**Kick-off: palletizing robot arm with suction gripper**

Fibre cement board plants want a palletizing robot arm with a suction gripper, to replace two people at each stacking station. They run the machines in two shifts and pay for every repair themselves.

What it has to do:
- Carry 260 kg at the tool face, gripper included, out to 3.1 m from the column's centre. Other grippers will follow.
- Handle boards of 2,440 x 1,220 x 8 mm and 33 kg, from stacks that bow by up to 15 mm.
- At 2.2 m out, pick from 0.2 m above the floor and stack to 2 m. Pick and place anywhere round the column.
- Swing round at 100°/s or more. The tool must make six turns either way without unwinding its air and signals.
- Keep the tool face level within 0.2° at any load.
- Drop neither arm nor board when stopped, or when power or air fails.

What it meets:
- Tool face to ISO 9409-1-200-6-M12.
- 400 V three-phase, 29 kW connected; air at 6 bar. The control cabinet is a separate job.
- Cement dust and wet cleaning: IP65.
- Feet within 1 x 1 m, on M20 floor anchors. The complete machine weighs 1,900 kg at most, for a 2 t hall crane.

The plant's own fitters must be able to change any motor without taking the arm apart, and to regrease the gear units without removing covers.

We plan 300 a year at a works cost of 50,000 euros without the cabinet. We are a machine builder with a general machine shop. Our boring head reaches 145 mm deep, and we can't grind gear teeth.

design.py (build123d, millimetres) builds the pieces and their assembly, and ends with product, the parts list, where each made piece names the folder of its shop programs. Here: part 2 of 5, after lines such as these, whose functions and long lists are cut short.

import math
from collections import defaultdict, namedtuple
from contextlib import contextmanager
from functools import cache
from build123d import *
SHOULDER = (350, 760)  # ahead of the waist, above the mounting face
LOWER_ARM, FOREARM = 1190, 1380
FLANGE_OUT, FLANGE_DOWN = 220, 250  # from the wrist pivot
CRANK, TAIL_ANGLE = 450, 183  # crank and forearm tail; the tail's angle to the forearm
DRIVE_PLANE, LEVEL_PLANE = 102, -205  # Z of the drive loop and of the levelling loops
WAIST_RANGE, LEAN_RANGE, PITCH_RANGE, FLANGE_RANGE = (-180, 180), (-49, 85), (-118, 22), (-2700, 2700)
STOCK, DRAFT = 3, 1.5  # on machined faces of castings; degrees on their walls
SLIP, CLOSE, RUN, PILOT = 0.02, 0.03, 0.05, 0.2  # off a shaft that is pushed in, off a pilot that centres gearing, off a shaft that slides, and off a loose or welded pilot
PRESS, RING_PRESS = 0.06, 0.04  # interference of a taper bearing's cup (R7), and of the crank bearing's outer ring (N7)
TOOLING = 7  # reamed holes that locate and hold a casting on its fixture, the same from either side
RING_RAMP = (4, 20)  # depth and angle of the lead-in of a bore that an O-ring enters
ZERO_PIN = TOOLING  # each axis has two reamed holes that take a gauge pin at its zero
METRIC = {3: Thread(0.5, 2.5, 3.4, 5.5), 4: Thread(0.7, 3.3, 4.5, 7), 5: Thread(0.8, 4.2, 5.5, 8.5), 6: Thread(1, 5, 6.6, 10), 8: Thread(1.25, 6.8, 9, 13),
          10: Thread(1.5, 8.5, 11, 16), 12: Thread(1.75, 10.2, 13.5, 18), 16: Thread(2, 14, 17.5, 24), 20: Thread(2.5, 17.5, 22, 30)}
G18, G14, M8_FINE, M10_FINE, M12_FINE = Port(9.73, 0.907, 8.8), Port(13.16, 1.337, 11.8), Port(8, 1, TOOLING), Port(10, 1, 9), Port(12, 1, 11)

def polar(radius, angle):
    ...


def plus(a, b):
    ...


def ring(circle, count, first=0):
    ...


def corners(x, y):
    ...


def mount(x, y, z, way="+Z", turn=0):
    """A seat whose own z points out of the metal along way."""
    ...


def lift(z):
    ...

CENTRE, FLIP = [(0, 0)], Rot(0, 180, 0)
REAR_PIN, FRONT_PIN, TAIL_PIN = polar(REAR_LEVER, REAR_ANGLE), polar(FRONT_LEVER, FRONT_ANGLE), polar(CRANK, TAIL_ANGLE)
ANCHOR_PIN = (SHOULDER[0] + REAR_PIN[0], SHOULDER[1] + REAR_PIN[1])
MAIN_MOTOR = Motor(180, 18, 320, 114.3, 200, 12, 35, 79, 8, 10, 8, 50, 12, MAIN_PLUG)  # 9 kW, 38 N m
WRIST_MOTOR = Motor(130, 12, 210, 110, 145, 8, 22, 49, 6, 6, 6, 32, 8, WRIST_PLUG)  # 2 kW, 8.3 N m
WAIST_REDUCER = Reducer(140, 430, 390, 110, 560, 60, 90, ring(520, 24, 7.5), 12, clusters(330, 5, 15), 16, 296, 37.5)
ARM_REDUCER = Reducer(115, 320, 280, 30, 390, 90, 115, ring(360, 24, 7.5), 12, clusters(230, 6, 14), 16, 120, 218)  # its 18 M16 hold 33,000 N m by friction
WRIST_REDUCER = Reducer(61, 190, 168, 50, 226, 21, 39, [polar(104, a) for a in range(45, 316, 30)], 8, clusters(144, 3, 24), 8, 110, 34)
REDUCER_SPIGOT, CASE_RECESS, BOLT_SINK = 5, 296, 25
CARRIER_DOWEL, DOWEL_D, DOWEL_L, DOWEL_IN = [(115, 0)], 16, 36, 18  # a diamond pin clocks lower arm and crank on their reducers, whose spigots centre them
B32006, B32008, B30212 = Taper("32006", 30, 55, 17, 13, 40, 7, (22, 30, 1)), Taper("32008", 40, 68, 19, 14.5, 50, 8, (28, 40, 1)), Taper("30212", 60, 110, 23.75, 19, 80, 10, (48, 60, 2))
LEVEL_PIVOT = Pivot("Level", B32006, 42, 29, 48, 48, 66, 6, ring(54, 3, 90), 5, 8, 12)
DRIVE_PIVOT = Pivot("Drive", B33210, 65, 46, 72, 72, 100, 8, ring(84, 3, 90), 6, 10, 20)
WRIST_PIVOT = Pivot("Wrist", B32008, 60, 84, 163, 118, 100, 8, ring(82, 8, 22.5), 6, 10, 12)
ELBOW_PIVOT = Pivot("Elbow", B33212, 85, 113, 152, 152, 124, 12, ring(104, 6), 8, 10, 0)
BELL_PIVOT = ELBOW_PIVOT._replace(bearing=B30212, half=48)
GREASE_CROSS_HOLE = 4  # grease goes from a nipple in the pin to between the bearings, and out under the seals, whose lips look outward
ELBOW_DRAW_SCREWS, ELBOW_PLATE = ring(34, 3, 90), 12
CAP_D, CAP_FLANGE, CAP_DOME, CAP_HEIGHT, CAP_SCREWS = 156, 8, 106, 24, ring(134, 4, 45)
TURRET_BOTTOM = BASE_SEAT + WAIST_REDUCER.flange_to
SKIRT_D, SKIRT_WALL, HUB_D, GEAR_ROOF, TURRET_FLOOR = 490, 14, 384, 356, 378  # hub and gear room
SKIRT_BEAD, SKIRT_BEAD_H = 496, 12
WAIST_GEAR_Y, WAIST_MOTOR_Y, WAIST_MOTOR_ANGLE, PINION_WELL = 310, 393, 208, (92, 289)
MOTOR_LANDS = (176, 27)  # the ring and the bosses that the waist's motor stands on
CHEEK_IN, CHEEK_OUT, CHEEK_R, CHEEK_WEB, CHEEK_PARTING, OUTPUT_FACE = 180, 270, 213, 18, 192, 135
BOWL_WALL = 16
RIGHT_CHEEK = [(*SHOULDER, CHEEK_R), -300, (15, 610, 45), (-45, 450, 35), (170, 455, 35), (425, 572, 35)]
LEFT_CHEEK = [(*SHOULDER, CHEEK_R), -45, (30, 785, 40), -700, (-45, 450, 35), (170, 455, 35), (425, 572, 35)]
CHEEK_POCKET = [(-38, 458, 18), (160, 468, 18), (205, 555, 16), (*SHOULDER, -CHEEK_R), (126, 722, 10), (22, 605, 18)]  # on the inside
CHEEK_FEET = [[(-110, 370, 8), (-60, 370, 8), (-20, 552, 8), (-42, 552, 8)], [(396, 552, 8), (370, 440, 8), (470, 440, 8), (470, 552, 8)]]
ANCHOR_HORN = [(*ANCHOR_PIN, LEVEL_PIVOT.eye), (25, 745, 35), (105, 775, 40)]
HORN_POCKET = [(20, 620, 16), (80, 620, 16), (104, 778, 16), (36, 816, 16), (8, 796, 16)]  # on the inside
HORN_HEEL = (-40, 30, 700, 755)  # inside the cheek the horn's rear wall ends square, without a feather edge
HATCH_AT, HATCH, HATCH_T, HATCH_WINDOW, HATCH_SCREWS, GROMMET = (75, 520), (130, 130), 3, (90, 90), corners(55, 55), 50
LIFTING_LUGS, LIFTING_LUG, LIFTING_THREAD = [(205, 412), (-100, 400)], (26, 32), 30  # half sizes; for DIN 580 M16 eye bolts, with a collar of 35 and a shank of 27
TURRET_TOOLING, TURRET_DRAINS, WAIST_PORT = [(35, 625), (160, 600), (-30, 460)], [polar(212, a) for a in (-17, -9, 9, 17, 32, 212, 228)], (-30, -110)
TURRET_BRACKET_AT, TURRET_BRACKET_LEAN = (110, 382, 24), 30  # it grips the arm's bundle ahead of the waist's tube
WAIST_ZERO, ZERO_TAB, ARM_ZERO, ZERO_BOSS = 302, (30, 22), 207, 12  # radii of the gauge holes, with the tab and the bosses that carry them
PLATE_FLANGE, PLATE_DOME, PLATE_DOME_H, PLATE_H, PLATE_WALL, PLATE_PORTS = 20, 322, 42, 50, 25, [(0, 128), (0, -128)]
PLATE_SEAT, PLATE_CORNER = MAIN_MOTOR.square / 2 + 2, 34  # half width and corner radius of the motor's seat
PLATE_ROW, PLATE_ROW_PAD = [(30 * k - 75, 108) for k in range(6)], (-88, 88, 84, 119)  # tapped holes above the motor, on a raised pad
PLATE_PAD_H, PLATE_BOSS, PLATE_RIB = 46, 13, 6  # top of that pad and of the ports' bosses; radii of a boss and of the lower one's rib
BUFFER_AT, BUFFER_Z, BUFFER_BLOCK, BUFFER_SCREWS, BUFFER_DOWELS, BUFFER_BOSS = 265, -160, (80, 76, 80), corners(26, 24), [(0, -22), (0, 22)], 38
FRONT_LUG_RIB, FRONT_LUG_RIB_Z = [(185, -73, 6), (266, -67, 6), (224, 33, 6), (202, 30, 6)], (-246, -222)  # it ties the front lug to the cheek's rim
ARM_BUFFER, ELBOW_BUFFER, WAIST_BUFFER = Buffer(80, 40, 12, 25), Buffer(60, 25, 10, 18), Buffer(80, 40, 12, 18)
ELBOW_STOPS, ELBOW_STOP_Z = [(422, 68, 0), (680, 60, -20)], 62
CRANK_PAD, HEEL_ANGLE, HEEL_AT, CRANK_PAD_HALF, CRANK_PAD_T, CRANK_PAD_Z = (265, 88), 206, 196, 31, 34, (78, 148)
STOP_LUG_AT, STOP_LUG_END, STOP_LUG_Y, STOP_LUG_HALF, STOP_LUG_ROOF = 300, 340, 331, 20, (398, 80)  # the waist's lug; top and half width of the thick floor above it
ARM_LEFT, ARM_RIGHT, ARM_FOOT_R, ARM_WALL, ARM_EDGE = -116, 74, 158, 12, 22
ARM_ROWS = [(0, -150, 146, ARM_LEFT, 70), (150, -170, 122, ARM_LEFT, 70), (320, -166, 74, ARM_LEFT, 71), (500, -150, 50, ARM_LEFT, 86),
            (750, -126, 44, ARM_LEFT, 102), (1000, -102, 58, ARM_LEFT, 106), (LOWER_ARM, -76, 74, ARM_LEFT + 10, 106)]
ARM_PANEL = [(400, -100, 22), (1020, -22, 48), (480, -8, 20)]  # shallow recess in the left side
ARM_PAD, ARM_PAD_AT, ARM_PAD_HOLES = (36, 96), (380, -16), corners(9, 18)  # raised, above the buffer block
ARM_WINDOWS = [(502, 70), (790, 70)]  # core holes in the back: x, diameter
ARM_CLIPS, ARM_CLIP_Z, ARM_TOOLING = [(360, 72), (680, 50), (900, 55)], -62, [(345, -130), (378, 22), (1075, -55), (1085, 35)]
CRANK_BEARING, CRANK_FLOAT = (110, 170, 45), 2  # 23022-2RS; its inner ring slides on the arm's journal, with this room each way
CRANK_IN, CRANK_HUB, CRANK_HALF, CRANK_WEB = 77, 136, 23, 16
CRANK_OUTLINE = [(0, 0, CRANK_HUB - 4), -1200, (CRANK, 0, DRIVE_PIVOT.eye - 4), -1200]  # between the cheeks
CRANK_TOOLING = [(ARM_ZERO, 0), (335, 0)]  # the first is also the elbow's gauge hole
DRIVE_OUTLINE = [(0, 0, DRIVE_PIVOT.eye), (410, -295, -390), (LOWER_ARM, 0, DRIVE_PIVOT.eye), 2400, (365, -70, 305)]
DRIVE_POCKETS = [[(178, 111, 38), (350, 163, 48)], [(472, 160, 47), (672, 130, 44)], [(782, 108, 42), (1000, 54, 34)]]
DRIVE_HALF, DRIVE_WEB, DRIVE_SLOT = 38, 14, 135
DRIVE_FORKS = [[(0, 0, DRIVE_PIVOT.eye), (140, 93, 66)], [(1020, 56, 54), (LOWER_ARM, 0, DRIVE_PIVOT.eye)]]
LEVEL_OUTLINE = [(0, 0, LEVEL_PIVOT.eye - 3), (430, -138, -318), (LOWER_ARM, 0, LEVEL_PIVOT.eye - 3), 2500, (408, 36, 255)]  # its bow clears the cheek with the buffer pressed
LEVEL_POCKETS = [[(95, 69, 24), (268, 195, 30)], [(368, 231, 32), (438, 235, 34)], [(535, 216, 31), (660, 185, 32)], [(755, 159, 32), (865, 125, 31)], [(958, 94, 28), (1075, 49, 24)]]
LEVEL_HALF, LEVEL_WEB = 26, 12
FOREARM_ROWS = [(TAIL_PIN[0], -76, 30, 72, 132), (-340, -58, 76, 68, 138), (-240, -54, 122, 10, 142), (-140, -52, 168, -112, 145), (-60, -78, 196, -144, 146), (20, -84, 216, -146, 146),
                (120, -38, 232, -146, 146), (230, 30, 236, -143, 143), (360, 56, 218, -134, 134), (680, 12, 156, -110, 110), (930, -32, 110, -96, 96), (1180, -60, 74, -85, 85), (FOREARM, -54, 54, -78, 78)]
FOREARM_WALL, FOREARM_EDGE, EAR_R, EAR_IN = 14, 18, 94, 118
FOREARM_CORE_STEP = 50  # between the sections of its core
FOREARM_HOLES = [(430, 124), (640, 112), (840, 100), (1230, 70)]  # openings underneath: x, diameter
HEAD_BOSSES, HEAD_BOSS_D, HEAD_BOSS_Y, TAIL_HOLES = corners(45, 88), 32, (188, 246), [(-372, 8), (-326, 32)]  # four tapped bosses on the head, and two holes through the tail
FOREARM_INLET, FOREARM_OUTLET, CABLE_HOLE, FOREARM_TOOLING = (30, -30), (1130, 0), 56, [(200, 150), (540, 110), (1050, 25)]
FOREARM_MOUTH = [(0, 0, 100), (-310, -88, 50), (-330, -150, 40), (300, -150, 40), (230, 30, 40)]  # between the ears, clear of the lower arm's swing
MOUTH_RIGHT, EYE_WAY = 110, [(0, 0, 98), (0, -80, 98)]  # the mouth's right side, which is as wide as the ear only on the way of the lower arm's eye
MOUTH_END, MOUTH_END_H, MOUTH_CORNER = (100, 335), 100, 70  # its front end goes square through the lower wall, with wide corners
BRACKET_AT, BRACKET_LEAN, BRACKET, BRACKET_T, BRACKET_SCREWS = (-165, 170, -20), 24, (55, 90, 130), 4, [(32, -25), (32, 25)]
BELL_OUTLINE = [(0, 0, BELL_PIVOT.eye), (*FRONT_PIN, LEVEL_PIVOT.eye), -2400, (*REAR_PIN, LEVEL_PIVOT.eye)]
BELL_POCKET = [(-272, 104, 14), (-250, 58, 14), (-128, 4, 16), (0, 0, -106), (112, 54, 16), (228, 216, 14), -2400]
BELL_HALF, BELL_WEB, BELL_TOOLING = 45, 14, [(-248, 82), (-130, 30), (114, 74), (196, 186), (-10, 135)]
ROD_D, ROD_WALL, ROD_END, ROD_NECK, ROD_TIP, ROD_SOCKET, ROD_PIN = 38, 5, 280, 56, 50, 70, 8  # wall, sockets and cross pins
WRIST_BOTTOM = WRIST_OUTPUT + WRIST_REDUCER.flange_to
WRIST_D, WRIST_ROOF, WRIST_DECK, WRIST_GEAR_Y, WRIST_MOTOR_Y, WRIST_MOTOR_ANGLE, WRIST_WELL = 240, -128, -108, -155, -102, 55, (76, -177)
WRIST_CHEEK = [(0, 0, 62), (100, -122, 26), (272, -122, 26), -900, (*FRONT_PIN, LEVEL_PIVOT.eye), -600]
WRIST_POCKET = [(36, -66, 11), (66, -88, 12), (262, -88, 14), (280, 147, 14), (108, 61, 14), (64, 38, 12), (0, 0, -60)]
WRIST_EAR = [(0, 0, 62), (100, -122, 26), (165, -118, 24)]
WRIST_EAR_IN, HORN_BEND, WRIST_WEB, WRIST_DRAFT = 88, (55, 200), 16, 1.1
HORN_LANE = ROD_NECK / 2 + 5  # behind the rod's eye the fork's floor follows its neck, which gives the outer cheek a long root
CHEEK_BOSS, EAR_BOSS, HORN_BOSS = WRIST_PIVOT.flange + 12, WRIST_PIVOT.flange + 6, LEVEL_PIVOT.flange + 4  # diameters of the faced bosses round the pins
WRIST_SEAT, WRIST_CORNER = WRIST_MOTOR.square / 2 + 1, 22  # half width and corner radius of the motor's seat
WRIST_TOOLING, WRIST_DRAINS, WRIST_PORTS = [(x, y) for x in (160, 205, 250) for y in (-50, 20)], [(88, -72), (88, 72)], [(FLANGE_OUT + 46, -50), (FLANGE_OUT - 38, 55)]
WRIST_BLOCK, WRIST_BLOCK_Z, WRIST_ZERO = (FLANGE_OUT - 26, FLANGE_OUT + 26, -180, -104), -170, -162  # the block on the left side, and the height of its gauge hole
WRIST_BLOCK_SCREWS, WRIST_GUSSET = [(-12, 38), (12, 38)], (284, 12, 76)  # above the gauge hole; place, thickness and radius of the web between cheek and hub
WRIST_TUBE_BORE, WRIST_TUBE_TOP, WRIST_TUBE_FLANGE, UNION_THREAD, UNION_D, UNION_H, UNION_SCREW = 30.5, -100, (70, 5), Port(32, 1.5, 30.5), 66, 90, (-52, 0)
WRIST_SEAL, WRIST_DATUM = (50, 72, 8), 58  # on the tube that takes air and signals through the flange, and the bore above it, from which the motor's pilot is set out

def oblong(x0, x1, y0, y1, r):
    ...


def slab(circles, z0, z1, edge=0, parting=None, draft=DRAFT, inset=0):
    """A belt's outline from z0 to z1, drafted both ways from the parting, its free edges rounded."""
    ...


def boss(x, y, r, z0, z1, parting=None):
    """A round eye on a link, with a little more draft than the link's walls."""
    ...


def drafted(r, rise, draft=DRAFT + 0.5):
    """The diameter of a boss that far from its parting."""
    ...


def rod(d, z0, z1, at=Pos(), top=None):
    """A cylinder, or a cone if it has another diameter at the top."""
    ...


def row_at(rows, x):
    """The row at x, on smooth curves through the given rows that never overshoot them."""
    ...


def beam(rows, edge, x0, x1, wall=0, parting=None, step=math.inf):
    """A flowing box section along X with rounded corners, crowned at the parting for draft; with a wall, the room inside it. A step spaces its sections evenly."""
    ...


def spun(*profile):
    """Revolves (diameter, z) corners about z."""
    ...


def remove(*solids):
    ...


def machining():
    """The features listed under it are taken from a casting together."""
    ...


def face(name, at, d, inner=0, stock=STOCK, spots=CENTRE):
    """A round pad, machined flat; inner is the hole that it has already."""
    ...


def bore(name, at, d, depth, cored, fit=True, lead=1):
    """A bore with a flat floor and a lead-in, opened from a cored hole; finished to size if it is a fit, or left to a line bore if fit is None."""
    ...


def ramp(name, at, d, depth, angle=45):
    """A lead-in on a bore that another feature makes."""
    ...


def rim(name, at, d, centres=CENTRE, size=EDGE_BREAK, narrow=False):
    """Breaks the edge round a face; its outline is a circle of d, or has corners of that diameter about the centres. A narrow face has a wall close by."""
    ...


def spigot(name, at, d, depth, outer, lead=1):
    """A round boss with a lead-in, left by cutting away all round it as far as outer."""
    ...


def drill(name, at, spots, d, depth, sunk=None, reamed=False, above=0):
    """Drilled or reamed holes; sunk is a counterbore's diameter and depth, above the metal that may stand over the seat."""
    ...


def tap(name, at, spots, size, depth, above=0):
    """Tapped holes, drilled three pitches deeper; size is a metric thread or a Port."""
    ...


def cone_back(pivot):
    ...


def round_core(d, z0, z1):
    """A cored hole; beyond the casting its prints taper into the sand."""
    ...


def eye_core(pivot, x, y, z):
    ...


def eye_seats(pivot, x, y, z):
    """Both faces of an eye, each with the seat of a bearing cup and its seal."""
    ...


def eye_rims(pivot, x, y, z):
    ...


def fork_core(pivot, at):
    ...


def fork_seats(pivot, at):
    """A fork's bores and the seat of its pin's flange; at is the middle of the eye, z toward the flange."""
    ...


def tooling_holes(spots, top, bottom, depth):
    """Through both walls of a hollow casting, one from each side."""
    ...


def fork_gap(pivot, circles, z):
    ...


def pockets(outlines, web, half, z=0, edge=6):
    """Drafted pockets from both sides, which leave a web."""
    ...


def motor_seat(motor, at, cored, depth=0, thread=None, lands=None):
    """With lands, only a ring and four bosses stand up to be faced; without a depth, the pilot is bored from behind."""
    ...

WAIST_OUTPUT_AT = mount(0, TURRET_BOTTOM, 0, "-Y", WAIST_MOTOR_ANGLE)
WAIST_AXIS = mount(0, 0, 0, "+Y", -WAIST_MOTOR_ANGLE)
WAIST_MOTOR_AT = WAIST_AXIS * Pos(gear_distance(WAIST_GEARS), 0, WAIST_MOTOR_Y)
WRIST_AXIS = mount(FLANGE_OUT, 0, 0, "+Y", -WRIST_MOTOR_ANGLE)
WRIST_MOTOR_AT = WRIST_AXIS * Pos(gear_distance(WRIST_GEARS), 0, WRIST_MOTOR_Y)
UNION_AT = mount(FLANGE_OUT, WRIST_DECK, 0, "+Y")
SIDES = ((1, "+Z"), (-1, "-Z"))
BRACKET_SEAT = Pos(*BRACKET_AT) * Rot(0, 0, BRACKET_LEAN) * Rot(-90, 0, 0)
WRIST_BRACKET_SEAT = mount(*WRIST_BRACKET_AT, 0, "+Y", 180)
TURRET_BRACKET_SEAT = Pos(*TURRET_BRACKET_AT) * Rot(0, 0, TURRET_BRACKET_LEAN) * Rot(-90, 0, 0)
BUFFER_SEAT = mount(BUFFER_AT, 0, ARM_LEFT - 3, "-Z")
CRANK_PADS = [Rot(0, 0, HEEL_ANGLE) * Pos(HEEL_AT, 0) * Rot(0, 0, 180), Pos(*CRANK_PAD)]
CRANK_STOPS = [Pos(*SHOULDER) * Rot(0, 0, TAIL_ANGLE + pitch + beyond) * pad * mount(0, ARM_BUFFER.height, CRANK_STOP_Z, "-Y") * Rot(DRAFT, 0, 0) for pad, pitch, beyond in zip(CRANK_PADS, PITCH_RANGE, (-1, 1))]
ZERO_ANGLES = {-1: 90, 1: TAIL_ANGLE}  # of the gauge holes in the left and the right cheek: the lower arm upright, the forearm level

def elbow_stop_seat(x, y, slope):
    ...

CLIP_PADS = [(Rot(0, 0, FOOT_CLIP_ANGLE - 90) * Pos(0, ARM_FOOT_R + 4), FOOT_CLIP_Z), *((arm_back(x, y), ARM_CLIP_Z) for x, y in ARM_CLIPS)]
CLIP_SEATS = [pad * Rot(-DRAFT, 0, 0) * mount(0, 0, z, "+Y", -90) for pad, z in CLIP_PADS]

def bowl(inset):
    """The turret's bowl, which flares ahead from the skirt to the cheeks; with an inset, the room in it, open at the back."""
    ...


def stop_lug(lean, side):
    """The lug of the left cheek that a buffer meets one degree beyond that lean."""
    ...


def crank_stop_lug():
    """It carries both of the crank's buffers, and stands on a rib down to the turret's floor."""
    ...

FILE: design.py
@cache
def turret_casting():
    with BuildPart() as turret:
        add(bowl(0))
        block = oblong(CHEEK_R - 14, ARM_ZERO + ZERO_BOSS, -2 * ZERO_BOSS, 2 * ZERO_BOSS, 5)
        for side, outline in ((1, RIGHT_CHEEK), (-1, LEFT_CHEEK)):
            z0, z1 = sorted((side * CHEEK_IN, side * CHEEK_OUT))
            add([slab(outline, z0, z1, 8, side * CHEEK_PARTING), *(Pos(*SHOULDER) * Rot(0, 0, a) * slab(block, z0 + 1, z1 - 1, 2, side * CHEEK_PARTING) for a in {90, ZERO_ANGLES[side]})])
            add([slab(oblong(x - LIFTING_LUG[0], x + LIFTING_LUG[0], y - LIFTING_LUG[1], y + LIFTING_LUG[1], 8), *sorted((side * 150, side * (CHEEK_OUT - 4))), 4, side * 150) for x, y in LIFTING_LUGS])
        remove(bowl(BOWL_WALL))
        for side in (1, -1):
            add([slab(foot, *sorted((side * CHEEK_IN, side * CHEEK_OUT)), 4, side * CHEEK_OUT) & bowl(BOWL_WALL / 2) for foot in CHEEK_FEET])
            z0, z1 = sorted((side * (CHEEK_IN - 10), side * (CHEEK_OUT - CHEEK_WEB)))
            remove(slab(CHEEK_POCKET, z0, z1, 8, side * (CHEEK_IN - 10)))
        add(slab(ANCHOR_HORN, LEVEL_PLANE - LEVEL_PIVOT.head - STOCK, LEVEL_PLANE + LEVEL_PIVOT.far, 6, -CHEEK_PARTING))
        remove(slab(HORN_POCKET, -CHEEK_OUT + 32, -OUTPUT_FACE, 8, -OUTPUT_FACE), slab(oblong(*HORN_HEEL, 6), -CHEEK_IN, -OUTPUT_FACE, 4, -OUTPUT_FACE))
        add([stop_lug(LEAN_RANGE[0], 1), stop_lug(LEAN_RANGE[1], -1), Pos(*SHOULDER) * slab(FRONT_LUG_RIB, *FRONT_LUG_RIB_Z, 3, FRONT_LUG_RIB_Z[1])])
        x, y = ANCHOR_PIN
        remove(fork_gap(LEVEL_PIVOT, [(x, y, 50), (x + 90, y + 20, 42), (x + 90, y + 75, 48), (x - 20, y + 120, 50), (x - 110, y, 54)], LEVEL_PLANE), fork_core(LEVEL_PIVOT, mount(x, y, LEVEL_PLANE, "-Z")))
        # skirt, hub and gear room
        low, band = TURRET_BOTTOM + 2, TURRET_FLOOR - 30
        add(WAIST_AXIS * spun((0, GEAR_ROOF), (WAIST_REDUCER.spigot - 2 * STOCK, GEAR_ROOF), (WAIST_REDUCER.spigot - 2 * STOCK, TURRET_BOTTOM - STOCK), (HUB_D, TURRET_BOTTOM - STOCK), (HUB_D, GEAR_ROOF - 8),
                              (HUB_D + 16, GEAR_ROOF), (SKIRT_D - 2 * SKIRT_WALL - 16, GEAR_ROOF), (SKIRT_D - 2 * SKIRT_WALL, GEAR_ROOF - 8), (SKIRT_D - 2 * SKIRT_WALL, low), (SKIRT_BEAD - 6, low), (SKIRT_BEAD, low + 3),
                              (SKIRT_BEAD, low + SKIRT_BEAD_H - 2), (SKIRT_D, low + SKIRT_BEAD_H), (SKIRT_D, band), (SKIRT_D + 12, band + 4), (SKIRT_D + 12, TURRET_FLOOR - 3), (SKIRT_D + 6, TURRET_FLOOR + 1), (0, TURRET_FLOOR + 1)))
        add(slab(oblong(HUB_D / 2 - 14, STOP_LUG_END, STOP_LUG_Y - WAIST_BUFFER.d / 2 - 2, STOP_LUG_ROOF[0] - 2, 8), -STOP_LUG_HALF, STOP_LUG_HALF, 3) - slab(oblong(0, SKIRT_D / 2 - 10, TURRET_FLOOR - 4, 500, 4), -50, 50, draft=0))
        add(slab(oblong(SKIRT_D / 2 - 20, STOP_LUG_END + 20, TURRET_FLOOR - 4, STOP_LUG_ROOF[0], 6), -STOP_LUG_ROOF[1], STOP_LUG_ROOF[1], 3) & bowl(BOWL_WALL / 2))
        pad = [(*tuple((TURRET_BRACKET_SEAT * Pos(x, 0, -4)).position)[:2], 4) for x in (BRACKET[0], 0)]
        add([slab([*pad, *((x, TURRET_FLOOR - 8, r) for x, _, r in pad[::-1])], *(TURRET_BRACKET_AT[2] + side * (BRACKET[1] / 2 + 2) for side in (-1, 1)), draft=0), *crank_stop_lug()])
        add(slab(oblong(-WAIST_ZERO - ZERO_BOSS, 8 - SKIRT_D / 2, low + 1, low + 1 + ZERO_TAB[1], 6), -ZERO_TAB[0] / 2, ZERO_TAB[0] / 2, 3))
        half = MAIN_MOTOR.square / 2 + 1
        add(WAIST_MOTOR_AT * slab(oblong(-half, half, -half, half, 24), GEAR_ROOF + 2 - WAIST_MOTOR_Y, -2, draft=0))
        add([rod(MOTOR_LANDS[0], -4, STOCK, WAIST_MOTOR_AT), *(rod(MOTOR_LANDS[1], -4, STOCK, WAIST_MOTOR_AT * Pos(x, y)) for x, y in ring(MAIN_MOTOR.circle, 4, 45))])
        well = WAIST_MOTOR_AT * lift(-WAIST_MOTOR_Y)
        add(rod(PINION_WELL[0] + 28, low, GEAR_ROOF + 4, well))
        remove(rod(WAIST_REDUCER.spigot - 2 * STOCK, low - 10, GEAR_ROOF, WAIST_AXIS), rod(PINION_WELL[0], PINION_WELL[1], WAIST_MOTOR_Y, well), rod(MAIN_MOTOR.pilot - 2 * STOCK, WAIST_MOTOR_Y - 20, WAIST_MOTOR_Y + 10, well),
               rod(WAIST_REDUCER.bore - 2 * STOCK, GEAR_ROOF - 10, WAIST_MOTOR_Y + 10, WAIST_AXIS))
        # reducer seats and hatches
        w, h = HATCH_WINDOW
        for side, way in SIDES:
            seat = mount(*SHOULDER, 0, way)
            for d, z0, z1 in ((ARM_REDUCER.body, CHEEK_IN - 5, OUTPUT_FACE + ARM_REDUCER.flange_from + STOCK + 1), (ARM_REDUCER.flange, OUTPUT_FACE + ARM_REDUCER.flange_from + STOCK, CHEEK_OUT + 1)):
                remove(seat * slab([(0, 0, d / 2 - STOCK)], z0, z1, parting=z1))
            remove(mount(*HATCH_AT, side * CHEEK_OUT, way) * slab(oblong(-w / 2, w / 2, -h / 2, h / 2, 14), -45, 5, parting=5))
    return turret.part


def make_turret():
    with BuildPart() as turret:
        add(turret_casting())
        floor = mount(0, TURRET_FLOOR + 1, 0, "+Y")
        with machining():
            tooling_holes(TURRET_TOOLING, CHEEK_OUT, -CHEEK_OUT, 92)
            drill("drain holes", floor, TURRET_DRAINS, TOOLING, 36, reamed=True)
            tap("grease port", floor, [WAIST_PORT], M8_FINE, 26)
            drill("gauge hole of the waist", mount(-WAIST_ZERO, TURRET_BOTTOM + 3 + ZERO_TAB[1], 0, "+Y"), CENTRE, ZERO_PIN, ZERO_TAB[1] + 1, reamed=True)
            face("carrier seat", WAIST_OUTPUT_AT, WAIST_REDUCER.carrier + 4, WAIST_REDUCER.spigot - 2 * STOCK)
            bore("carrier pilot", WAIST_OUTPUT_AT, WAIST_REDUCER.spigot, 8, WAIST_REDUCER.spigot - 2 * STOCK)
            bore("guide tube bore", WAIST_OUTPUT_AT * lift(TURRET_BOTTOM - GEAR_ROOF), WAIST_REDUCER.bore, TURRET_FLOOR - GEAR_ROOF + 2, WAIST_REDUCER.bore - 2 * STOCK, lead=0)
            ramp("guide tube bore", WAIST_OUTPUT_AT * lift(TURRET_BOTTOM - GEAR_ROOF), WAIST_REDUCER.bore, *RING_RAMP)
            tap("bracket screws", TURRET_BRACKET_SEAT, BRACKET_SCREWS, 8, 16)
            for seat in CRANK_STOPS:
                tap("crank buffer", seat, CENTRE, ARM_BUFFER.stud, ARM_BUFFER.stud_length + 3, above=1)
            tap("carrier screws", WAIST_OUTPUT_AT, WAIST_REDUCER.carrier_screws, 16, 32)
            motor_seat(MAIN_MOTOR, WAIST_MOTOR_AT, MAIN_MOTOR.pilot - 2 * STOCK, 8, lands=MOTOR_LANDS)
            for side, way in SIDES:
                seat = mount(*SHOULDER, side * (OUTPUT_FACE + ARM_REDUCER.flange_from), way)
                deep = CHEEK_OUT - OUTPUT_FACE - ARM_REDUCER.flange_from
                bore("room for the reducer's flange", seat * lift(deep), ARM_REDUCER.flange + 2, deep - STOCK, ARM_REDUCER.flange - 2 * STOCK, fit=False)
                face("reducer seat", seat, ARM_REDUCER.flange + 2, ARM_REDUCER.body - 2 * STOCK)
                bore("reducer pilot", seat, ARM_REDUCER.body, deep + 1, ARM_REDUCER.body - 2 * STOCK)
                tap("reducer screws", seat, ARM_REDUCER.case_screws, 12, 26)
                tap("hatch screws", mount(*HATCH_AT, side * CHEEK_OUT, way), HATCH_SCREWS, 6, 12)
                tap("lifting eyes", mount(0, 0, side * (CHEEK_OUT - 4), way), [(side * x, y) for x, y in LIFTING_LUGS], 16, LIFTING_THREAD)
                tap("waist buffer", mount(STOP_LUG_AT, STOP_LUG_Y, side * STOP_LUG_HALF, way), CENTRE, WAIST_BUFFER.stud, STOP_LUG_HALF + 1)
                drill("gauge hole of an arm", mount(*plus(SHOULDER, polar(ARM_ZERO, ZERO_ANGLES[side])), side * CHEEK_OUT, way), CENTRE, ZERO_PIN, CHEEK_OUT - CHEEK_IN + 1, (10, 56), reamed=True)
            fork_seats(LEVEL_PIVOT, mount(*ANCHOR_PIN, LEVEL_PLANE, "-Z"))
    return turret.part


@cache
def motor_plate_casting():
    half, spigot_d = PLATE_SEAT, CASE_RECESS + 2 * STOCK
    with BuildPart() as plate:
        add(slab([(0, 0, ARM_REDUCER.flange / 2 - 1)], -STOCK, PLATE_FLANGE + STOCK, parting=PLATE_FLANGE + STOCK))
        add([slab([(0, 0, PLATE_DOME / 2)], PLATE_FLANGE, PLATE_DOME_H, 12, PLATE_FLANGE, 8), rod(spigot_d - 1, -REDUCER_SPIGOT - STOCK, 0, top=spigot_d)])
        add(slab(oblong(-half, half, -half, half, PLATE_CORNER), PLATE_FLANGE, PLATE_H + STOCK, parting=PLATE_FLANGE))
        pads = [oblong(*PLATE_ROW_PAD, 8), *([(x, y, PLATE_BOSS)] for x, y in PLATE_PORTS), [(*PLATE_PORTS[1], PLATE_RIB), (0, PLATE_RIB - half, PLATE_RIB)]]
        add([slab(pad, PLATE_DOME_H - 12, PLATE_PAD_H, 2, PLATE_DOME_H - 12) for pad in pads])
        remove(slab([(0, 0, CASE_RECESS / 2 - 10)], -20, PLATE_DOME_H - PLATE_WALL, 8, -20, 2 * DRAFT))
        remove(rod(MAIN_MOTOR.pilot - 2 * STOCK - 2, 0, PLATE_H + 10, top=MAIN_MOTOR.pilot - 2 * STOCK + 2))
    return plate.part


def make_motor_plate():
    """The spigot and the motor's pilot are cut from the same side, so that the input gear runs true in its reducer."""
    ceiling, cored = PLATE_DOME_H - PLATE_WALL, MAIN_MOTOR.pilot - 2 * STOCK - 2
    with BuildPart() as plate:
        add(motor_plate_casting())
        tap("grease ports", lift(PLATE_PAD_H), PLATE_PORTS, M8_FINE, PLATE_PAD_H - ceiling + 2)
        tap("row of holes", lift(PLATE_PAD_H), PLATE_ROW, 6, 12)
        back = mount(0, 0, -REDUCER_SPIGOT, "-Z")
        face("end of the spigot", back, CASE_RECESS + 10, CASE_RECESS - 26)
        spigot("spigot and flange", back, CASE_RECESS - CLOSE, REDUCER_SPIGOT, ARM_REDUCER.flange + 2)
        bore("motor pilot", mount(0, 0, ceiling, "-Z"), MAIN_MOTOR.pilot, PLATE_H - ceiling + 1, cored, lead=0)
        motor_seat(MAIN_MOTOR, lift(PLATE_H), cored, thread=20)  # blind, so that no grease passes the motor's O-ring
        spigot("seat of the screws", lift(PLATE_FLANGE + STOCK + 1), PLATE_DOME + 6, STOCK + 1, ARM_REDUCER.flange + 2, lead=0)
        drill("screw holes", lift(PLATE_FLANGE), ARM_REDUCER.case_screws, METRIC[12].clear, PLATE_FLANGE + 1)
        for z, way in ((PLATE_FLANGE, "+Z"), (0, "-Z")):
            rim("flange", mount(0, 0, z, way), drafted(ARM_REDUCER.flange / 2 - 1, PLATE_FLANGE + STOCK - z, DRAFT))
        rim("foot of the dome", lift(PLATE_FLANGE + STOCK), PLATE_DOME + 6, narrow=True)
        rim("motor seat", lift(PLATE_H), drafted(PLATE_CORNER, PLATE_H - PLATE_FLANGE, DRAFT), corners(PLATE_SEAT - PLATE_CORNER, PLATE_SEAT - PLATE_CORNER))
    return plate.part


# ================================================================ lower arm, crank and drive link
def buffer_outline():
    length, width, _ = BUFFER_BLOCK
    return oblong(BUFFER_AT - length / 2 - 2, BUFFER_AT + length / 2 + 2, -width / 2 - 2, width / 2 + 2, 6)


@cache
def lower_arm_skin():
    shaft = CRANK_BEARING[0]
    with BuildPart() as skin:
        add(beam(ARM_ROWS, ARM_EDGE, 0, LOWER_ARM, parting=0))
        foot = slab([(0, 0, ARM_FOOT_R)], ARM_LEFT - 4, ARM_RIGHT, 12, 0) + [rod(ARM_REDUCER.carrier, -OUTPUT_FACE - STOCK, ARM_LEFT, top=ARM_REDUCER.carrier + 4),
                                                                             rod(shaft + 2 * STOCK + 3, ARM_RIGHT - 2, CRANK_IN + CRANK_BEARING[2] + STOCK, top=shaft + 2 * STOCK)]
        eye = slab([(LOWER_ARM, 0, ELBOW_PIVOT.eye)], -ELBOW_PIVOT.half - STOCK, ELBOW_PIVOT.half + STOCK, 3)
        buffer_pad = slab([(ARM_ZERO, 0, ZERO_BOSS), *buffer_outline()[-1:], *buffer_outline()[:-1]], ARM_LEFT - 3 - STOCK, ARM_LEFT + 6, parting=ARM_LEFT + 6)
        stop_pads = [Pos(x, y) * Rot(0, 0, slope) * slab(oblong(-34, 34, -40, 0, 5), -20, ELBOW_STOP_Z + 33, 3, 0) for x, y, slope in ELBOW_STOPS]
        add([foot, eye, buffer_pad, *stop_pads, *(pad * slab(oblong(-17, 17, -16, 0, 4), z - 20, 20, parting=0) for pad, z in CLIP_PADS)])
        add(Pos(*ARM_PAD_AT) * slab(oblong(-ARM_PAD[0] / 2, ARM_PAD[0] / 2, -ARM_PAD[1] / 2, ARM_PAD[1] / 2, 4), ARM_LEFT - 2, ARM_LEFT + 6, parting=ARM_LEFT + 6))
        remove(slab(ARM_PANEL, ARM_LEFT - 5, ARM_LEFT + 3, 2, ARM_LEFT - 5, 10))
    return skin.part


def lower_arm_openings():
    """In the foot, in the back and in both journals."""
    return [Rot(0, 0, -105) * slab(oblong(100, ARM_FOOT_R + 50, -70, 70, 14), -82, 42, 12, 0), *(rod(d, 0, 100, mount(x, 0, 0, "+Y")) for x, d in ARM_WINDOWS),
            round_core(ARM_REDUCER.spigot - 2 * STOCK, -OUTPUT_FACE - STOCK, -105), round_core(CRANK_BEARING[0] - 32, 65, CRANK_IN + CRANK_BEARING[2] + STOCK)]


@cache
def lower_arm_room():
    with BuildPart() as room:
        add(beam(ARM_ROWS, ARM_EDGE, 120, LOWER_ARM - ELBOW_PIVOT.eye - 2, ARM_WALL + 2, 0))
        add([slab([(0, 0, ARM_FOOT_R - ARM_WALL - 4)], -OUTPUT_FACE + 40, ARM_RIGHT - ARM_WALL - 10, 10, 0), *lower_arm_openings()])
        remove(slab(buffer_outline(), ARM_LEFT, ARM_LEFT - 3 + BUFFER_BOSS, 5, ARM_LEFT, 2 * DRAFT))
    return room.part


def make_lower_arm():
    shaft, _, width = CRANK_BEARING
    with BuildPart() as arm:
        add(lower_arm_skin())
        remove(lower_arm_room(), eye_core(ELBOW_PIVOT, LOWER_ARM, 0, 0))
        with machining():
            tooling_holes(ARM_TOOLING, ELBOW_PIVOT.half, ARM_LEFT - 2, 70)
            foot, end = mount(0, 0, -OUTPUT_FACE, "-Z"), lift(CRANK_IN + width)
            face("carrier seat", foot, ARM_REDUCER.carrier + 8, ARM_REDUCER.spigot - 2 * STOCK)
            bore("carrier pilot", foot, ARM_REDUCER.spigot, 8, ARM_REDUCER.spigot - 2 * STOCK)
            tap("carrier screws", foot, ARM_REDUCER.carrier_screws, 16, 45)
            drill("dowel of the carrier", foot, CARRIER_DOWEL, DOWEL_D, DOWEL_IN + 1, reamed=True)
            face("seat of the buffer block", BUFFER_SEAT, 146)
            tap("screws of the buffer block", BUFFER_SEAT, BUFFER_SCREWS, 12, 26)
            drill("dowels of the buffer block", BUFFER_SEAT, BUFFER_DOWELS, DOWEL_D, DOWEL_IN + 1, reamed=True)
            drill("gauge hole", BUFFER_SEAT, [(BUFFER_AT - ARM_ZERO, 0)], ZERO_PIN, 12, reamed=True)
            tap("pad screws", mount(*ARM_PAD_AT, ARM_LEFT - 2, "-Z"), ARM_PAD_HOLES, 5, 8)
            face("end of the journal", end, shaft + 10, shaft - 32)
            spigot("journal of the crank bearing", end, shaft - SLIP, width + CRANK_FLOAT, shaft + 44)
            eye_seats(ELBOW_PIVOT, LOWER_ARM, 0, 0)
            for seat in CLIP_SEATS:
                tap("clip screw", seat, [(CLAMP_HX, 0)], 6, 12)
            for stop in ELBOW_STOPS:
                tap("elbow buffer", elbow_stop_seat(*stop), CENTRE, ELBOW_BUFFER.stud, ELBOW_BUFFER.stud_length + 3)
    return arm.part

@cache
def crank_skin():
    mid = DRIVE_PLANE
    with BuildPart() as crank:
        add(slab(CRANK_OUTLINE, mid - CRANK_HALF, mid + CRANK_HALF, 6))
        tip = HEEL_AT + CRANK_PAD_HALF - 12
        add(Rot(0, 0, HEEL_ANGLE) * slab([(100, 12, 10), (tip, 12, 10), (tip, CRANK_PAD_T - 8, 10), (60, 104, 10)], mid - CRANK_HALF + 1, mid + CRANK_HALF - 1, 4))
        add([pad * slab(oblong(-CRANK_PAD_HALF, CRANK_PAD_HALF, -CRANK_PAD_T, 0, 5), *CRANK_PAD_Z, 2, mid) for pad in CRANK_PADS])
        add(boss(0, 0, CRANK_HUB, CRANK_IN - STOCK, OUTPUT_FACE + STOCK, mid))
        add(boss(CRANK, 0, DRIVE_PIVOT.eye, mid - DRIVE_PIVOT.half - STOCK, mid + DRIVE_PIVOT.half + STOCK))
        remove(*pockets([[(195, 0, 48), (335, 0, 32)]], CRANK_WEB, CRANK_HALF, mid))
    return crank.part


def crank_cores():
    return [round_core(ARM_REDUCER.spigot - 2 * STOCK, CRANK_IN - STOCK, OUTPUT_FACE + STOCK), eye_core(DRIVE_PIVOT, CRANK, 0, DRIVE_PLANE)]


def make_crank():
    _, outer, width = CRANK_BEARING
    with BuildPart() as crank:
        add(crank_skin())
        remove(*crank_cores())
        with machining():
            drill("tooling holes", lift(DRIVE_PLANE + CRANK_WEB / 2), CRANK_TOOLING, TOOLING, CRANK_WEB + 2, reamed=True)
            inside, outside = mount(0, 0, CRANK_IN, "-Z"), lift(OUTPUT_FACE)
            face("inner side", inside, 2 * CRANK_HUB + 4, ARM_REDUCER.spigot - 2 * STOCK)
            bore("seat of bearing 23022", inside, outer - RING_PRESS, width, ARM_REDUCER.spigot - 2 * STOCK)
            bore("relief for its inner ring", inside * lift(-width), outer - 16, CRANK_FLOAT, ARM_REDUCER.spigot - 2 * STOCK, fit=False, lead=0)
            face("carrier seat", outside, 2 * CRANK_HUB + 4, ARM_REDUCER.spigot - 2 * STOCK)
            bore("carrier pilot", outside, ARM_REDUCER.spigot, REDUCER_SPIGOT + 1, ARM_REDUCER.spigot - 2 * STOCK)
            tap("carrier screws", outside, ARM_REDUCER.carrier_screws, 16, 34)
            drill("dowel of the carrier", outside, CARRIER_DOWEL, DOWEL_D, DOWEL_IN + 1, reamed=True)
            eye_seats(DRIVE_PIVOT, CRANK, 0, DRIVE_PLANE)
    return crank.part


DRIVE_TOOLING = [(x, y) for pocket in DRIVE_POCKETS for x, y, _ in pocket]
LEVEL_TOOLING = [((a[0] + b[0]) // 2, (a[1] + b[1]) // 2) for a, b in LEVEL_POCKETS]


@cache
def drive_link_skin():
    with BuildPart() as skin:
        add(slab(DRIVE_OUTLINE, -DRIVE_HALF, DRIVE_HALF, 9, inset=3))
        add([slab(fork, 1 - DRIVE_PIVOT.head, DRIVE_PIVOT.far - 1, 8, 0, DRAFT + 0.5) for fork in DRIVE_FORKS])
        add([rod(DRIVE_PIVOT.flange + 6, DRIVE_PIVOT.head - 4, DRIVE_PIVOT.head + STOCK, mount(x, 0, 0, way), DRIVE_PIVOT.flange + 4) for x in (0, LOWER_ARM) for _, way in SIDES])
        remove(*pockets(DRIVE_POCKETS, DRIVE_WEB, DRIVE_PIVOT.far))
    return skin.part


def drive_link_cores():
    """Both gaps run on along the link's edge: the crank lies there when the arm is stretched, and the forearm's tail when it is folded."""
    lower = fork_gap(DRIVE_PIVOT, [(0, 0, DRIVE_SLOT), (150, 10, 40)], 0)
    upper = fork_gap(DRIVE_PIVOT, [(LOWER_ARM, 0, DRIVE_SLOT)], 0) + fork_gap(DRIVE_PIVOT, [(985, -34, 34), (1100, -32, 34)], 0)
    return [gap + fork_core(DRIVE_PIVOT, Pos(x, 0)) for gap, x in ((lower, 0), (upper, LOWER_ARM))]


def make_drive_link():
    with BuildPart() as link:
        add(drive_link_skin())
        remove(*drive_link_cores())
        with machining():
            drill("tooling holes", lift(DRIVE_WEB / 2), DRIVE_TOOLING, TOOLING, DRIVE_WEB + 2, reamed=True)
            for x in (0, LOWER_ARM):
                fork_seats(DRIVE_PIVOT, mount(x, 0, 0, "-Z"))
        with machining():
            for x in (0, LOWER_ARM):
                for side, way in SIDES:
                    rim("boss of the fork", mount(x, 0, side * DRIVE_PIVOT.head, way), DRIVE_PIVOT.flange + 5)
    return link.part


# ================================================================ forearm
@cache
def forearm_skin():
    with BuildPart() as skin:
        add(beam(FOREARM_ROWS, FOREARM_EDGE, TAIL_PIN[0], FOREARM))
        ears = slab([(0, 0, EAR_R)], -ELBOW_PIVOT.far - STOCK, ELBOW_PIVOT.head + STOCK, 4)
        wrist_eye = boss(FOREARM, 0, WRIST_PIVOT.eye, -WRIST_PIVOT.half - STOCK, WRIST_PIVOT.half + STOCK)
        tail_eye = boss(*TAIL_PIN, DRIVE_PIVOT.eye, DRIVE_PLANE - DRIVE_PIVOT.half - STOCK, DRIVE_PLANE + DRIVE_PIVOT.half + STOCK)
        add([ears, wrist_eye, tail_eye, BRACKET_SEAT * slab(oblong(-4, BRACKET[0] + 2, -BRACKET[1] / 2 - 2, BRACKET[1] / 2 + 2, 10), -30, 0, 2, -30, 0)])
        add([mount(0, 0, 0, "+Y") * boss(x, y, HEAD_BOSS_D / 2, *HEAD_BOSS_Y, HEAD_BOSS_Y[0]) for x, y in HEAD_BOSSES])
    return skin.part


def forearm_top(x, z):
    """A seat on the forearm's back, turned to its slope."""
    slope = (row_at(FOREARM_ROWS, x + 10)[2] - row_at(FOREARM_ROWS, x - 10)[2]) / 20
    return Pos(x, row_at(FOREARM_ROWS, x)[2] - 0.5) * Rot(0, 0, round(math.degrees(math.atan(slope)))) * mount(0, 0, z, "+Y")


def forearm_openings():
    """Those underneath, then the two for the harness on top."""
    under = [rod(d, row_at(FOREARM_ROWS, x)[1] - 60, row_at(FOREARM_ROWS, x)[1] + 40, mount(x, 0, 0, "+Y")) for x, d in FOREARM_HOLES]
    return under + [rod(CABLE_HOLE, -40, 40, forearm_top(*place)) for place in (FOREARM_INLET, FOREARM_OUTLET)]


@cache
def forearm_mouth():
    with BuildPart() as mouth:
        add([slab(FOREARM_MOUTH, -EAR_IN, MOUTH_RIGHT, 8, draft=0), slab(EYE_WAY, 0, EAR_IN, 20, 0, draft=0)])
        add(mount(0, 0, 0, "-Y") * slab(oblong(*MOUTH_END, -EAR_IN, MOUTH_RIGHT, MOUTH_CORNER), -MOUTH_END_H, 0, draft=0))
    return mouth.part


@cache
def forearm_room():
    """The hollow of the beam, which opens between the ears for the lower arm, and the openings that carry its core."""
    inner = [(x, y0, y1, max(z0, -EAR_IN - FOREARM_WALL + 3), min(z1, MOUTH_RIGHT + FOREARM_WALL - 3)) for x, y0, y1, z0, z1 in FOREARM_ROWS]
    with BuildPart() as room:
        add(beam(inner, FOREARM_EDGE, -310, FOREARM - WRIST_PIVOT.eye - 4, FOREARM_WALL, step=FOREARM_CORE_STEP))
        add([forearm_mouth(), *forearm_openings()])
    return room.part


@cache
def forearm_casting():
    with BuildPart() as forearm:
        add(forearm_skin())
        remove(forearm_room(), fork_core(ELBOW_PIVOT, Pos()), eye_core(WRIST_PIVOT, FOREARM, 0, 0), eye_core(DRIVE_PIVOT, *TAIL_PIN, DRIVE_PLANE))
    return forearm.part


def make_forearm():
    with BuildPart() as forearm:
        add(forearm_casting())
        with machining():
            tooling_holes(FOREARM_TOOLING, ELBOW_PIVOT.head, -ELBOW_PIVOT.far, 84)
            fork_seats(ELBOW_PIVOT._replace(flange=2 * EAR_R - 18), Pos())
            eye_seats(WRIST_PIVOT, FOREARM, 0, 0)
            eye_seats(DRIVE_PIVOT, *TAIL_PIN, DRIVE_PLANE)
            tap("bracket screws", BRACKET_SEAT, BRACKET_SCREWS, 8, 16)
            tap("head bosses", mount(0, HEAD_BOSS_Y[1], 0, "+Y"), HEAD_BOSSES, 10, 20)
            drill("tail holes", lift(DRIVE_PLANE + DRIVE_PIVOT.half), TAIL_HOLES, 12, 2 * DRIVE_PIVOT.half)
        with machining():
            eye_rims(WRIST_PIVOT, FOREARM, 0, 0)
            eye_rims(DRIVE_PIVOT, *TAIL_PIN, DRIVE_PLANE)
            for side, way in SIDES:
                rim("ear", mount(0, 0, side * ELBOW_PIVOT.head, way), drafted(EAR_R, ELBOW_PIVOT.head, DRAFT))
    return forearm.part


# ================================================================ levelling linkage
@cache
def bell_crank_skin():
    with BuildPart() as skin:
        add(slab(BELL_OUTLINE, -BELL_HALF, BELL_HALF, 7, inset=2))
        add(boss(0, 0, BELL_PIVOT.eye, -BELL_PIVOT.half - STOCK, BELL_PIVOT.half + STOCK))
        add([boss(*pin, LEVEL_PIVOT.eye, -LEVEL_PIVOT.head - STOCK, LEVEL_PIVOT.far, 0) for pin in (FRONT_PIN, REAR_PIN)])
        remove(*pockets([BELL_POCKET], BELL_WEB, BELL_HALF))
    return skin.part


def bell_crank_cores():
    """The gaps of both forks, cleared for the whole swing of rod and level link."""
    (xf, yf), (xr, yr) = FRONT_PIN, REAR_PIN
    front = fork_gap(LEVEL_PIVOT, [(xf + 20, yf + 10, 76), (xf - 45, yf - 85, 40), (xf + 30, yf - 70, 50)], 0)
    front += fork_gap(LEVEL_PIVOT, [(xf - 14, yf - 20, 31), (*plus(FRONT_PIN, polar(310, PITCH_RANGE[0] - 7)), 28), (xf + 10, yf - 130, 31)], 0)
    rear = fork_gap(LEVEL_PIVOT, [(xr - 15, yr + 10, 72), (xr - 20, yr - 70, 50), (xr + 45, yr - 75, 50)], 0)
    rear += fork_gap(LEVEL_PIVOT, [(xr + 45, yr - 75, 44), (xr + 108, yr - 112, 29)], 0)
    return [front + fork_core(LEVEL_PIVOT, mount(xf, yf, 0, "-Z")), rear + fork_core(LEVEL_PIVOT, mount(xr, yr, 0, "-Z")), eye_core(BELL_PIVOT, 0, 0, 0)]


def make_bell_crank():
    with BuildPart() as bell:
        add(bell_crank_skin())
        remove(*bell_crank_cores())
        with machining():
            drill("tooling holes", lift(BELL_WEB / 2), BELL_TOOLING, TOOLING, BELL_WEB + 2, reamed=True)
            eye_seats(BELL_PIVOT, 0, 0, 0)
            tap("cap screws", mount(0, 0, -BELL_PIVOT.half, "-Z"), CAP_SCREWS, 6, 14)
            for pin in (FRONT_PIN, REAR_PIN):
                fork_seats(LEVEL_PIVOT, mount(*pin, 0, "-Z"))
        with machining():
            eye_rims(BELL_PIVOT, 0, 0, 0)
            for pin in (FRONT_PIN, REAR_PIN):
                rim("boss of the fork", mount(*pin, -LEVEL_PIVOT.head, "-Z"), drafted(LEVEL_PIVOT.eye, LEVEL_PIVOT.head))
    return bell.part


def level_eye(x):
    return boss(x, 0, LEVEL_PIVOT.eye, -LEVEL_PIVOT.half - STOCK, LEVEL_PIVOT.half + STOCK)


@cache
def level_link_skin():
    with BuildPart() as skin:
        add([slab(LEVEL_OUTLINE, -LEVEL_HALF, LEVEL_HALF, 6), level_eye(0), level_eye(LOWER_ARM)])
        remove(*pockets(LEVEL_POCKETS, LEVEL_WEB, LEVEL_HALF, edge=5))
    return skin.part


def make_level_link():
    with BuildPart() as link:
        add(level_link_skin())
        remove(*(eye_core(LEVEL_PIVOT, x, 0, 0) for x in (0, LOWER_ARM)))
        with machining():
            drill("tooling holes", lift(LEVEL_WEB / 2), LEVEL_TOOLING, TOOLING, LEVEL_WEB + 2, reamed=True)
            for x in (0, LOWER_ARM):
                eye_seats(LEVEL_PIVOT, x, 0, 0)
        with machining():
            for x in (0, LOWER_ARM):
                eye_rims(LEVEL_PIVOT, x, 0, 0)
    return link.part


@cache
def rod_end_skin():
    with BuildPart() as skin:
        add(level_eye(0))
        add(mount(0, 0, 0, "+X") * spun((0, 20), (ROD_NECK, 20), (ROD_TIP, ROD_END - 2), (ROD_TIP - 4, ROD_END), (0, ROD_END + 1)))
    return skin.part


def make_rod_end():
    with BuildPart() as end:
        add(rod_end_skin())
        remove(eye_core(LEVEL_PIVOT, 0, 0, 0))
        drill("tooling holes", lift(ROD_NECK / 2), [(90, 0), (ROD_END - ROD_SOCKET / 2, 0)], TOOLING, ROD_NECK, reamed=True)
        eye_seats(LEVEL_PIVOT, 0, 0, 0)
        eye_rims(LEVEL_PIVOT, 0, 0, 0)
        drill("socket of the tube", mount(ROD_END, 0, 0, "+X"), CENTRE, ROD_D + 0.25, ROD_SOCKET, above=2)
        drill("cross pin", lift(ROD_NECK / 2), [(ROD_END - ROD_SOCKET / 2, 0)], ROD_PIN, ROD_NECK, reamed=True)
    return end.part


ROD_TUBE = FOREARM - 2 * (ROD_END - ROD_SOCKET + 1)


def make_rod_tube():
    with BuildPart() as tube:
        with BuildSketch(Plane.YZ):
            Circle(ROD_D / 2)
            Circle(ROD_D / 2 - ROD_WALL, mode=Mode.SUBTRACT)
        extrude(amount=ROD_TUBE / 2, both=True)
        drill("cross pins", lift(ROD_D / 2), [(side * (FOREARM / 2 - ROD_END + ROD_SOCKET / 2), 0) for side in (1, -1)], ROD_PIN, ROD_D + 2, reamed=True)
    return tube.part


# ================================================================ wrist housing
def horn_band(inner, outer):
    """Seen from ahead, the left cheek steps out from the wrist's side to the plane of the rod."""
    low, high = HORN_BEND
    steps = [(-200, inner[0]), (low, inner[0]), (high, inner[1]), (320, inner[1]), (320, outer[1]), (high - 10, outer[1]), (low + 15, outer[0]), (-200, outer[0])]
    band = Face(Wire.make_polygon([(-100, y, z) for y, z in steps]))
    return Solid.extrude(band.fillet_2d(60, [v for v in band.vertices() if -200 < v.Y < 320]), (500, 0, 0))


@cache
def wrist_casting():
    inner, outer = (-WRIST_EAR_IN, LEVEL_PLANE + LEVEL_PIVOT.far), (-WRIST_PIVOT.head + 3, LEVEL_PLANE - LEVEL_PIVOT.head + 1)
    well, half, (x, y) = WRIST_MOTOR_AT * lift(-WRIST_MOTOR_Y), WRIST_SEAT, FRONT_PIN
    with BuildPart() as wrist:
        add(slab(WRIST_CHEEK, -300, -WRIST_EAR_IN + 4, parting=-WRIST_EAR_IN + 4, draft=WRIST_DRAFT) & horn_band(inner, outer))
        fillet([e for e in wrist.edges() if abs((e @ 0).X - (e @ 1).X) + abs((e @ 0).Y - (e @ 1).Y) > 0.01 and abs((e @ 0).Y - (e @ 1).Y) + abs((e @ 0).Z - (e @ 1).Z) > 0.01], 6)
        remove(slab(WRIST_POCKET, -240, -WRIST_EAR_IN, parting=-240, draft=WRIST_DRAFT) & horn_band([z - WRIST_WEB for z in inner], [z - 40 for z in outer]))
        add([rod(CHEEK_BOSS, -WRIST_PIVOT.head - STOCK, outer[0] + 4), rod(HORN_BOSS, LEVEL_PLANE - LEVEL_PIVOT.head - STOCK, outer[1] + 4, Pos(x, y))])
        add([slab(WRIST_EAR, WRIST_EAR_IN, WRIST_PIVOT.far - 1, 6), rod(EAR_BOSS, WRIST_PIVOT.far - 4, WRIST_PIVOT.far + STOCK)])
        add(slab(oblong(78, 190, -142, WRIST_DECK - 2, 10), -WRIST_EAR_IN - 10, WRIST_EAR_IN + 10, draft=0))
        add(WRIST_AXIS * slab([(0, 0, WRIST_D / 2)], WRIST_BOTTOM - STOCK, WRIST_DECK, 10, WRIST_BOTTOM - STOCK, 0))
        add([well * slab([(0, 0, WRIST_WELL[0] / 2 + 14)], WRIST_BOTTOM + 1, WRIST_ROOF + 4, 6, WRIST_ROOF + 4, 0), well * slab(oblong(-half, half, -half, half, WRIST_CORNER), WRIST_ROOF - 2, WRIST_MOTOR_Y + STOCK, draft=0)])
        add(slab(oblong(*WRIST_BLOCK, 8), WRIST_BLOCK_Z, -WRIST_D / 2 + 12, 3, -WRIST_D / 2 + 12))
        at, thick, r = WRIST_GUSSET
        web = Pos(at, WRIST_DECK, -WRIST_EAR_IN)
        add(web * Solid.make_box(thick, r + 8, r + 2, Plane((0, -16, -10))) - rod(2 * r + 2, -1, thick + 1, web * mount(0, r, r, "+X")))
        add(WRIST_BRACKET_SEAT * slab(oblong(-4, BRACKET[0] + 2, -BRACKET[1] / 2 - 2, BRACKET[1] / 2 + 2, 10), -12, 0, draft=0))
        remove(rod(WRIST_REDUCER.body - 2 * STOCK, WRIST_BOTTOM - 10, WRIST_ROOF, WRIST_AXIS), rod(WRIST_DATUM - 2 * STOCK, WRIST_ROOF - 5, WRIST_DECK + 20, WRIST_AXIS))
        remove(rod(WRIST_WELL[0], WRIST_WELL[1], WRIST_MOTOR_Y, well), rod(WRIST_MOTOR.pilot - 2 * STOCK, WRIST_MOTOR_Y - 12, WRIST_MOTOR_Y + 10, well))
        dx, dy = polar(260, PITCH_RANGE[1] + 183)
        swing = [(x, y, HORN_LANE), (x + 40, y + 60, HORN_LANE), (x + dx, y + 80, 36), (x + dx, y + dy, 36)]
        remove(fork_gap(LEVEL_PIVOT, [(x, y, 50), (x + 40, y + 60, 50)], LEVEL_PLANE), fork_gap(LEVEL_PIVOT, swing, LEVEL_PLANE))
        remove(slab(swing, -300, LEVEL_PLANE - LEVEL_PIVOT.half, draft=0, inset=1) & slab(oblong(0, x, 0, HORN_BEND[1] - 18, 6), -300, 0, draft=0))  # leaves no feather edge where the gap breaks out
        remove(fork_core(LEVEL_PIVOT, mount(x, y, LEVEL_PLANE, "-Z")), fork_core(WRIST_PIVOT, FLIP), rod(WRIST_PIVOT.bearing.seal + 22, -140, -114))
    return wrist.part


def make_wrist_housing():
    with BuildPart() as wrist:
        add(wrist_casting())
        deck, under = mount(0, WRIST_DECK, 0, "+Y"), WRIST_AXIS * lift(WRIST_BOTTOM) * Rot(180, 0, 0)
        with machining():
            drill("tooling holes, across", lift(-WRIST_EAR_IN), WRIST_TOOLING, TOOLING, WRIST_WEB + 2, reamed=True)
            drill("drain holes", deck, WRIST_DRAINS, TOOLING, 36, reamed=True)
            tap("grease ports", deck, [(x, -z) for x, z in WRIST_PORTS], M8_FINE, 22)
            face("reducer seat", under, WRIST_D + 2, WRIST_REDUCER.body - 2 * STOCK)
            bore("reducer pilot", under, WRIST_REDUCER.body, 24, WRIST_REDUCER.body - 2 * STOCK)
            bore("seat of the tube's seal", under * lift(WRIST_BOTTOM - WRIST_ROOF), WRIST_SEAL[1], WRIST_SEAL[2] + 1, WRIST_DATUM - 2 * STOCK)
            bore("tube bore", under * lift(WRIST_BOTTOM - WRIST_ROOF - WRIST_SEAL[2] - 1), WRIST_DATUM, WRIST_DECK - WRIST_ROOF - WRIST_SEAL[2] + 2, WRIST_DATUM - 2 * STOCK, lead=0)
            tap("reducer screws", under, WRIST_REDUCER.case_screws, 8, 20)
            motor_seat(WRIST_MOTOR, WRIST_MOTOR_AT, WRIST_MOTOR.pilot - 2 * STOCK, 7)
            tap("bracket screws", WRIST_BRACKET_SEAT, BRACKET_SCREWS, 8, 16)
            block = mount(FLANGE_OUT, WRIST_ZERO, WRIST_BLOCK_Z, "-Z")
            drill("gauge hole", block, CENTRE, ZERO_PIN, 12, reamed=True)
            tap("block screws", block, WRIST_BLOCK_SCREWS, 5, 10)
            tap("torque arm of the union", UNION_AT, [UNION_SCREW], 5, 11)
            fork_seats(WRIST_PIVOT, FLIP)
            fork_seats(LEVEL_PIVOT, mount(*FRONT_PIN, LEVEL_PLANE, "-Z"))
        with machining():
            rim("reducer seat", under, WRIST_D)
            rim("motor seat", WRIST_MOTOR_AT, 2 * WRIST_CORNER, corners(WRIST_SEAT - WRIST_CORNER, WRIST_SEAT - WRIST_CORNER))
            rim("boss of the cheek", mount(0, 0, -WRIST_PIVOT.head, "-Z"), CHEEK_BOSS)
            rim("boss of the ear", lift(WRIST_PIVOT.far), EAR_BOSS)
            rim("boss of the horn", mount(*FRONT_PIN, LEVEL_PLANE - LEVEL_PIVOT.head, "-Z"), HORN_BOSS)
    return wrist.part


# ================================================================ turned pieces
# A section is a list of (diameter, z) corners; the lathe's programs follow the same lists.
Turned = namedtuple("Turned", "outside inside")


def shell(section):
    """The half profile, still flat, of a section whose outside and inside both run toward +z."""
    low, high = section.outside[0][1], section.outside[-1][1]
    inside = section.inside or [(0, low), (0, high)]
    inside = [(0, low)] * (inside[0][1] > low) + inside + [(0, high)] * (inside[-1][1] < high)
    with BuildSketch(Plane.XZ) as half:
        Polygon(*[(d / 2, z) for d, z in section.outside + inside[::-1]], align=None)
    return half.sketch


def turned(section):
    revolve(shell(section), Axis.Z)


def pin_section(pivot):
    d, seat, back = pivot.bearing.bore - SLIP, pivot.bearing.seal - SLIP, cone_back(pivot)
    end = LEVEL_PLANE - cone_back(BELL_PIVOT) + pivot.bearing.shim[2] if pivot is ELBOW_PIVOT else -back - pivot.lap
    top = pivot.head + pivot.thick
    return Turned([(d - 2, end), (d, end + 1), (d, back), (seat - 3, back), (seat, back + 2.5), (seat, pivot.head), (pivot.flange, pivot.head), (pivot.flange, top - 1), (pivot.flange - 2, top)], [])


def make_pin(pivot):
    section = pin_section(pivot)
    with BuildPart() as pin:
        turned(section)
        tap("draw screw", mount(0, 0, section.outside[0][1], "-Z"), ELBOW_DRAW_SCREWS if pivot is ELBOW_PIVOT else CENTRE, pivot.draw, 2.5 * pivot.draw)
        drill("flange holes", lift(pivot.head + pivot.thick), pivot.screws, METRIC[pivot.screw].clear, pivot.thick + 0.5)
        top, outlet = pivot.head + pivot.thick, cone_back(pivot) - pivot.bearing.width - 3
        drill("grease way", lift(top), CENTRE, M10_FINE.core, top - outlet + 3)
        tap("grease nipple", lift(top), CENTRE, M10_FINE, 8)
        drill("grease outlet", mount(0, pivot.bearing.bore / 2, outlet, "+Y"), CENTRE, GREASE_CROSS_HOLE, pivot.bearing.bore / 2)
    return pin.part


def sleeve_section(pivot):
    """z = 0 bears on the bearing's cone. Two tapped holes beside the draw screw take a puller."""
    d, seat = pivot.bearing.bore, pivot.bearing.seal - SLIP
    if pivot is ELBOW_PIVOT:
        length = -LEVEL_PLANE - cone_back(BELL_PIVOT) - cone_back(pivot)
        return Turned([(seat - 3, 0), (seat, 2.5), (seat, length - 2.5), (seat - 3, length)], [(d + 2, 0), (d, 1), (d, length)])
    length, screw, hole = pivot.far - cone_back(pivot), METRIC[pivot.draw], METRIC[pivot.draw].clear
    floor, deep = length - pivot.draw - 1, pivot.lap + pivot.bearing.shim[2]
    return Turned([(seat - 3, 0), (seat, 2.5), (seat, length - 1), (seat - 2, length)],
                  [(d + 2, 0), (d, 1), (d, deep), (hole, deep), (hole, floor), (screw.head + 2, floor), (screw.head + 2, length)])


def make_sleeve(pivot):
    with BuildPart() as sleeve:
        section = sleeve_section(pivot)
        turned(section)
        if pivot is not ELBOW_PIVOT:
            tap("pulling holes", lift(section.outside[-1][1]), ring((pivot.bearing.seal + METRIC[pivot.draw].head + 2) / 2, 2), 5, 8)
    return sleeve.part


def disc_section(d, thick, hole=0):
    return Turned([(d - 1, 0), (d, 0.5), (d, thick - 0.5), (d - 1, thick)], [(hole, 0), (hole, thick)] if hole else [])


END_PLATE_SECTION = disc_section(B30212.seal, ELBOW_PLATE)
CAP_SPIGOT = B30212.outer - 0.3
CAP_SECTION = Turned([(CAP_SPIGOT - 1, -4), (CAP_SPIGOT, -3.5), (CAP_SPIGOT, 0), (CAP_D, 0), (CAP_D, CAP_FLANGE - 1), (CAP_D - 2, CAP_FLANGE), (CAP_DOME, CAP_FLANGE), (CAP_DOME, CAP_HEIGHT - 3), (CAP_DOME - 6, CAP_HEIGHT)],
                     [(CAP_DOME - 12, -4), (CAP_DOME - 12, CAP_HEIGHT - 6), (0, CAP_HEIGHT - 6)])
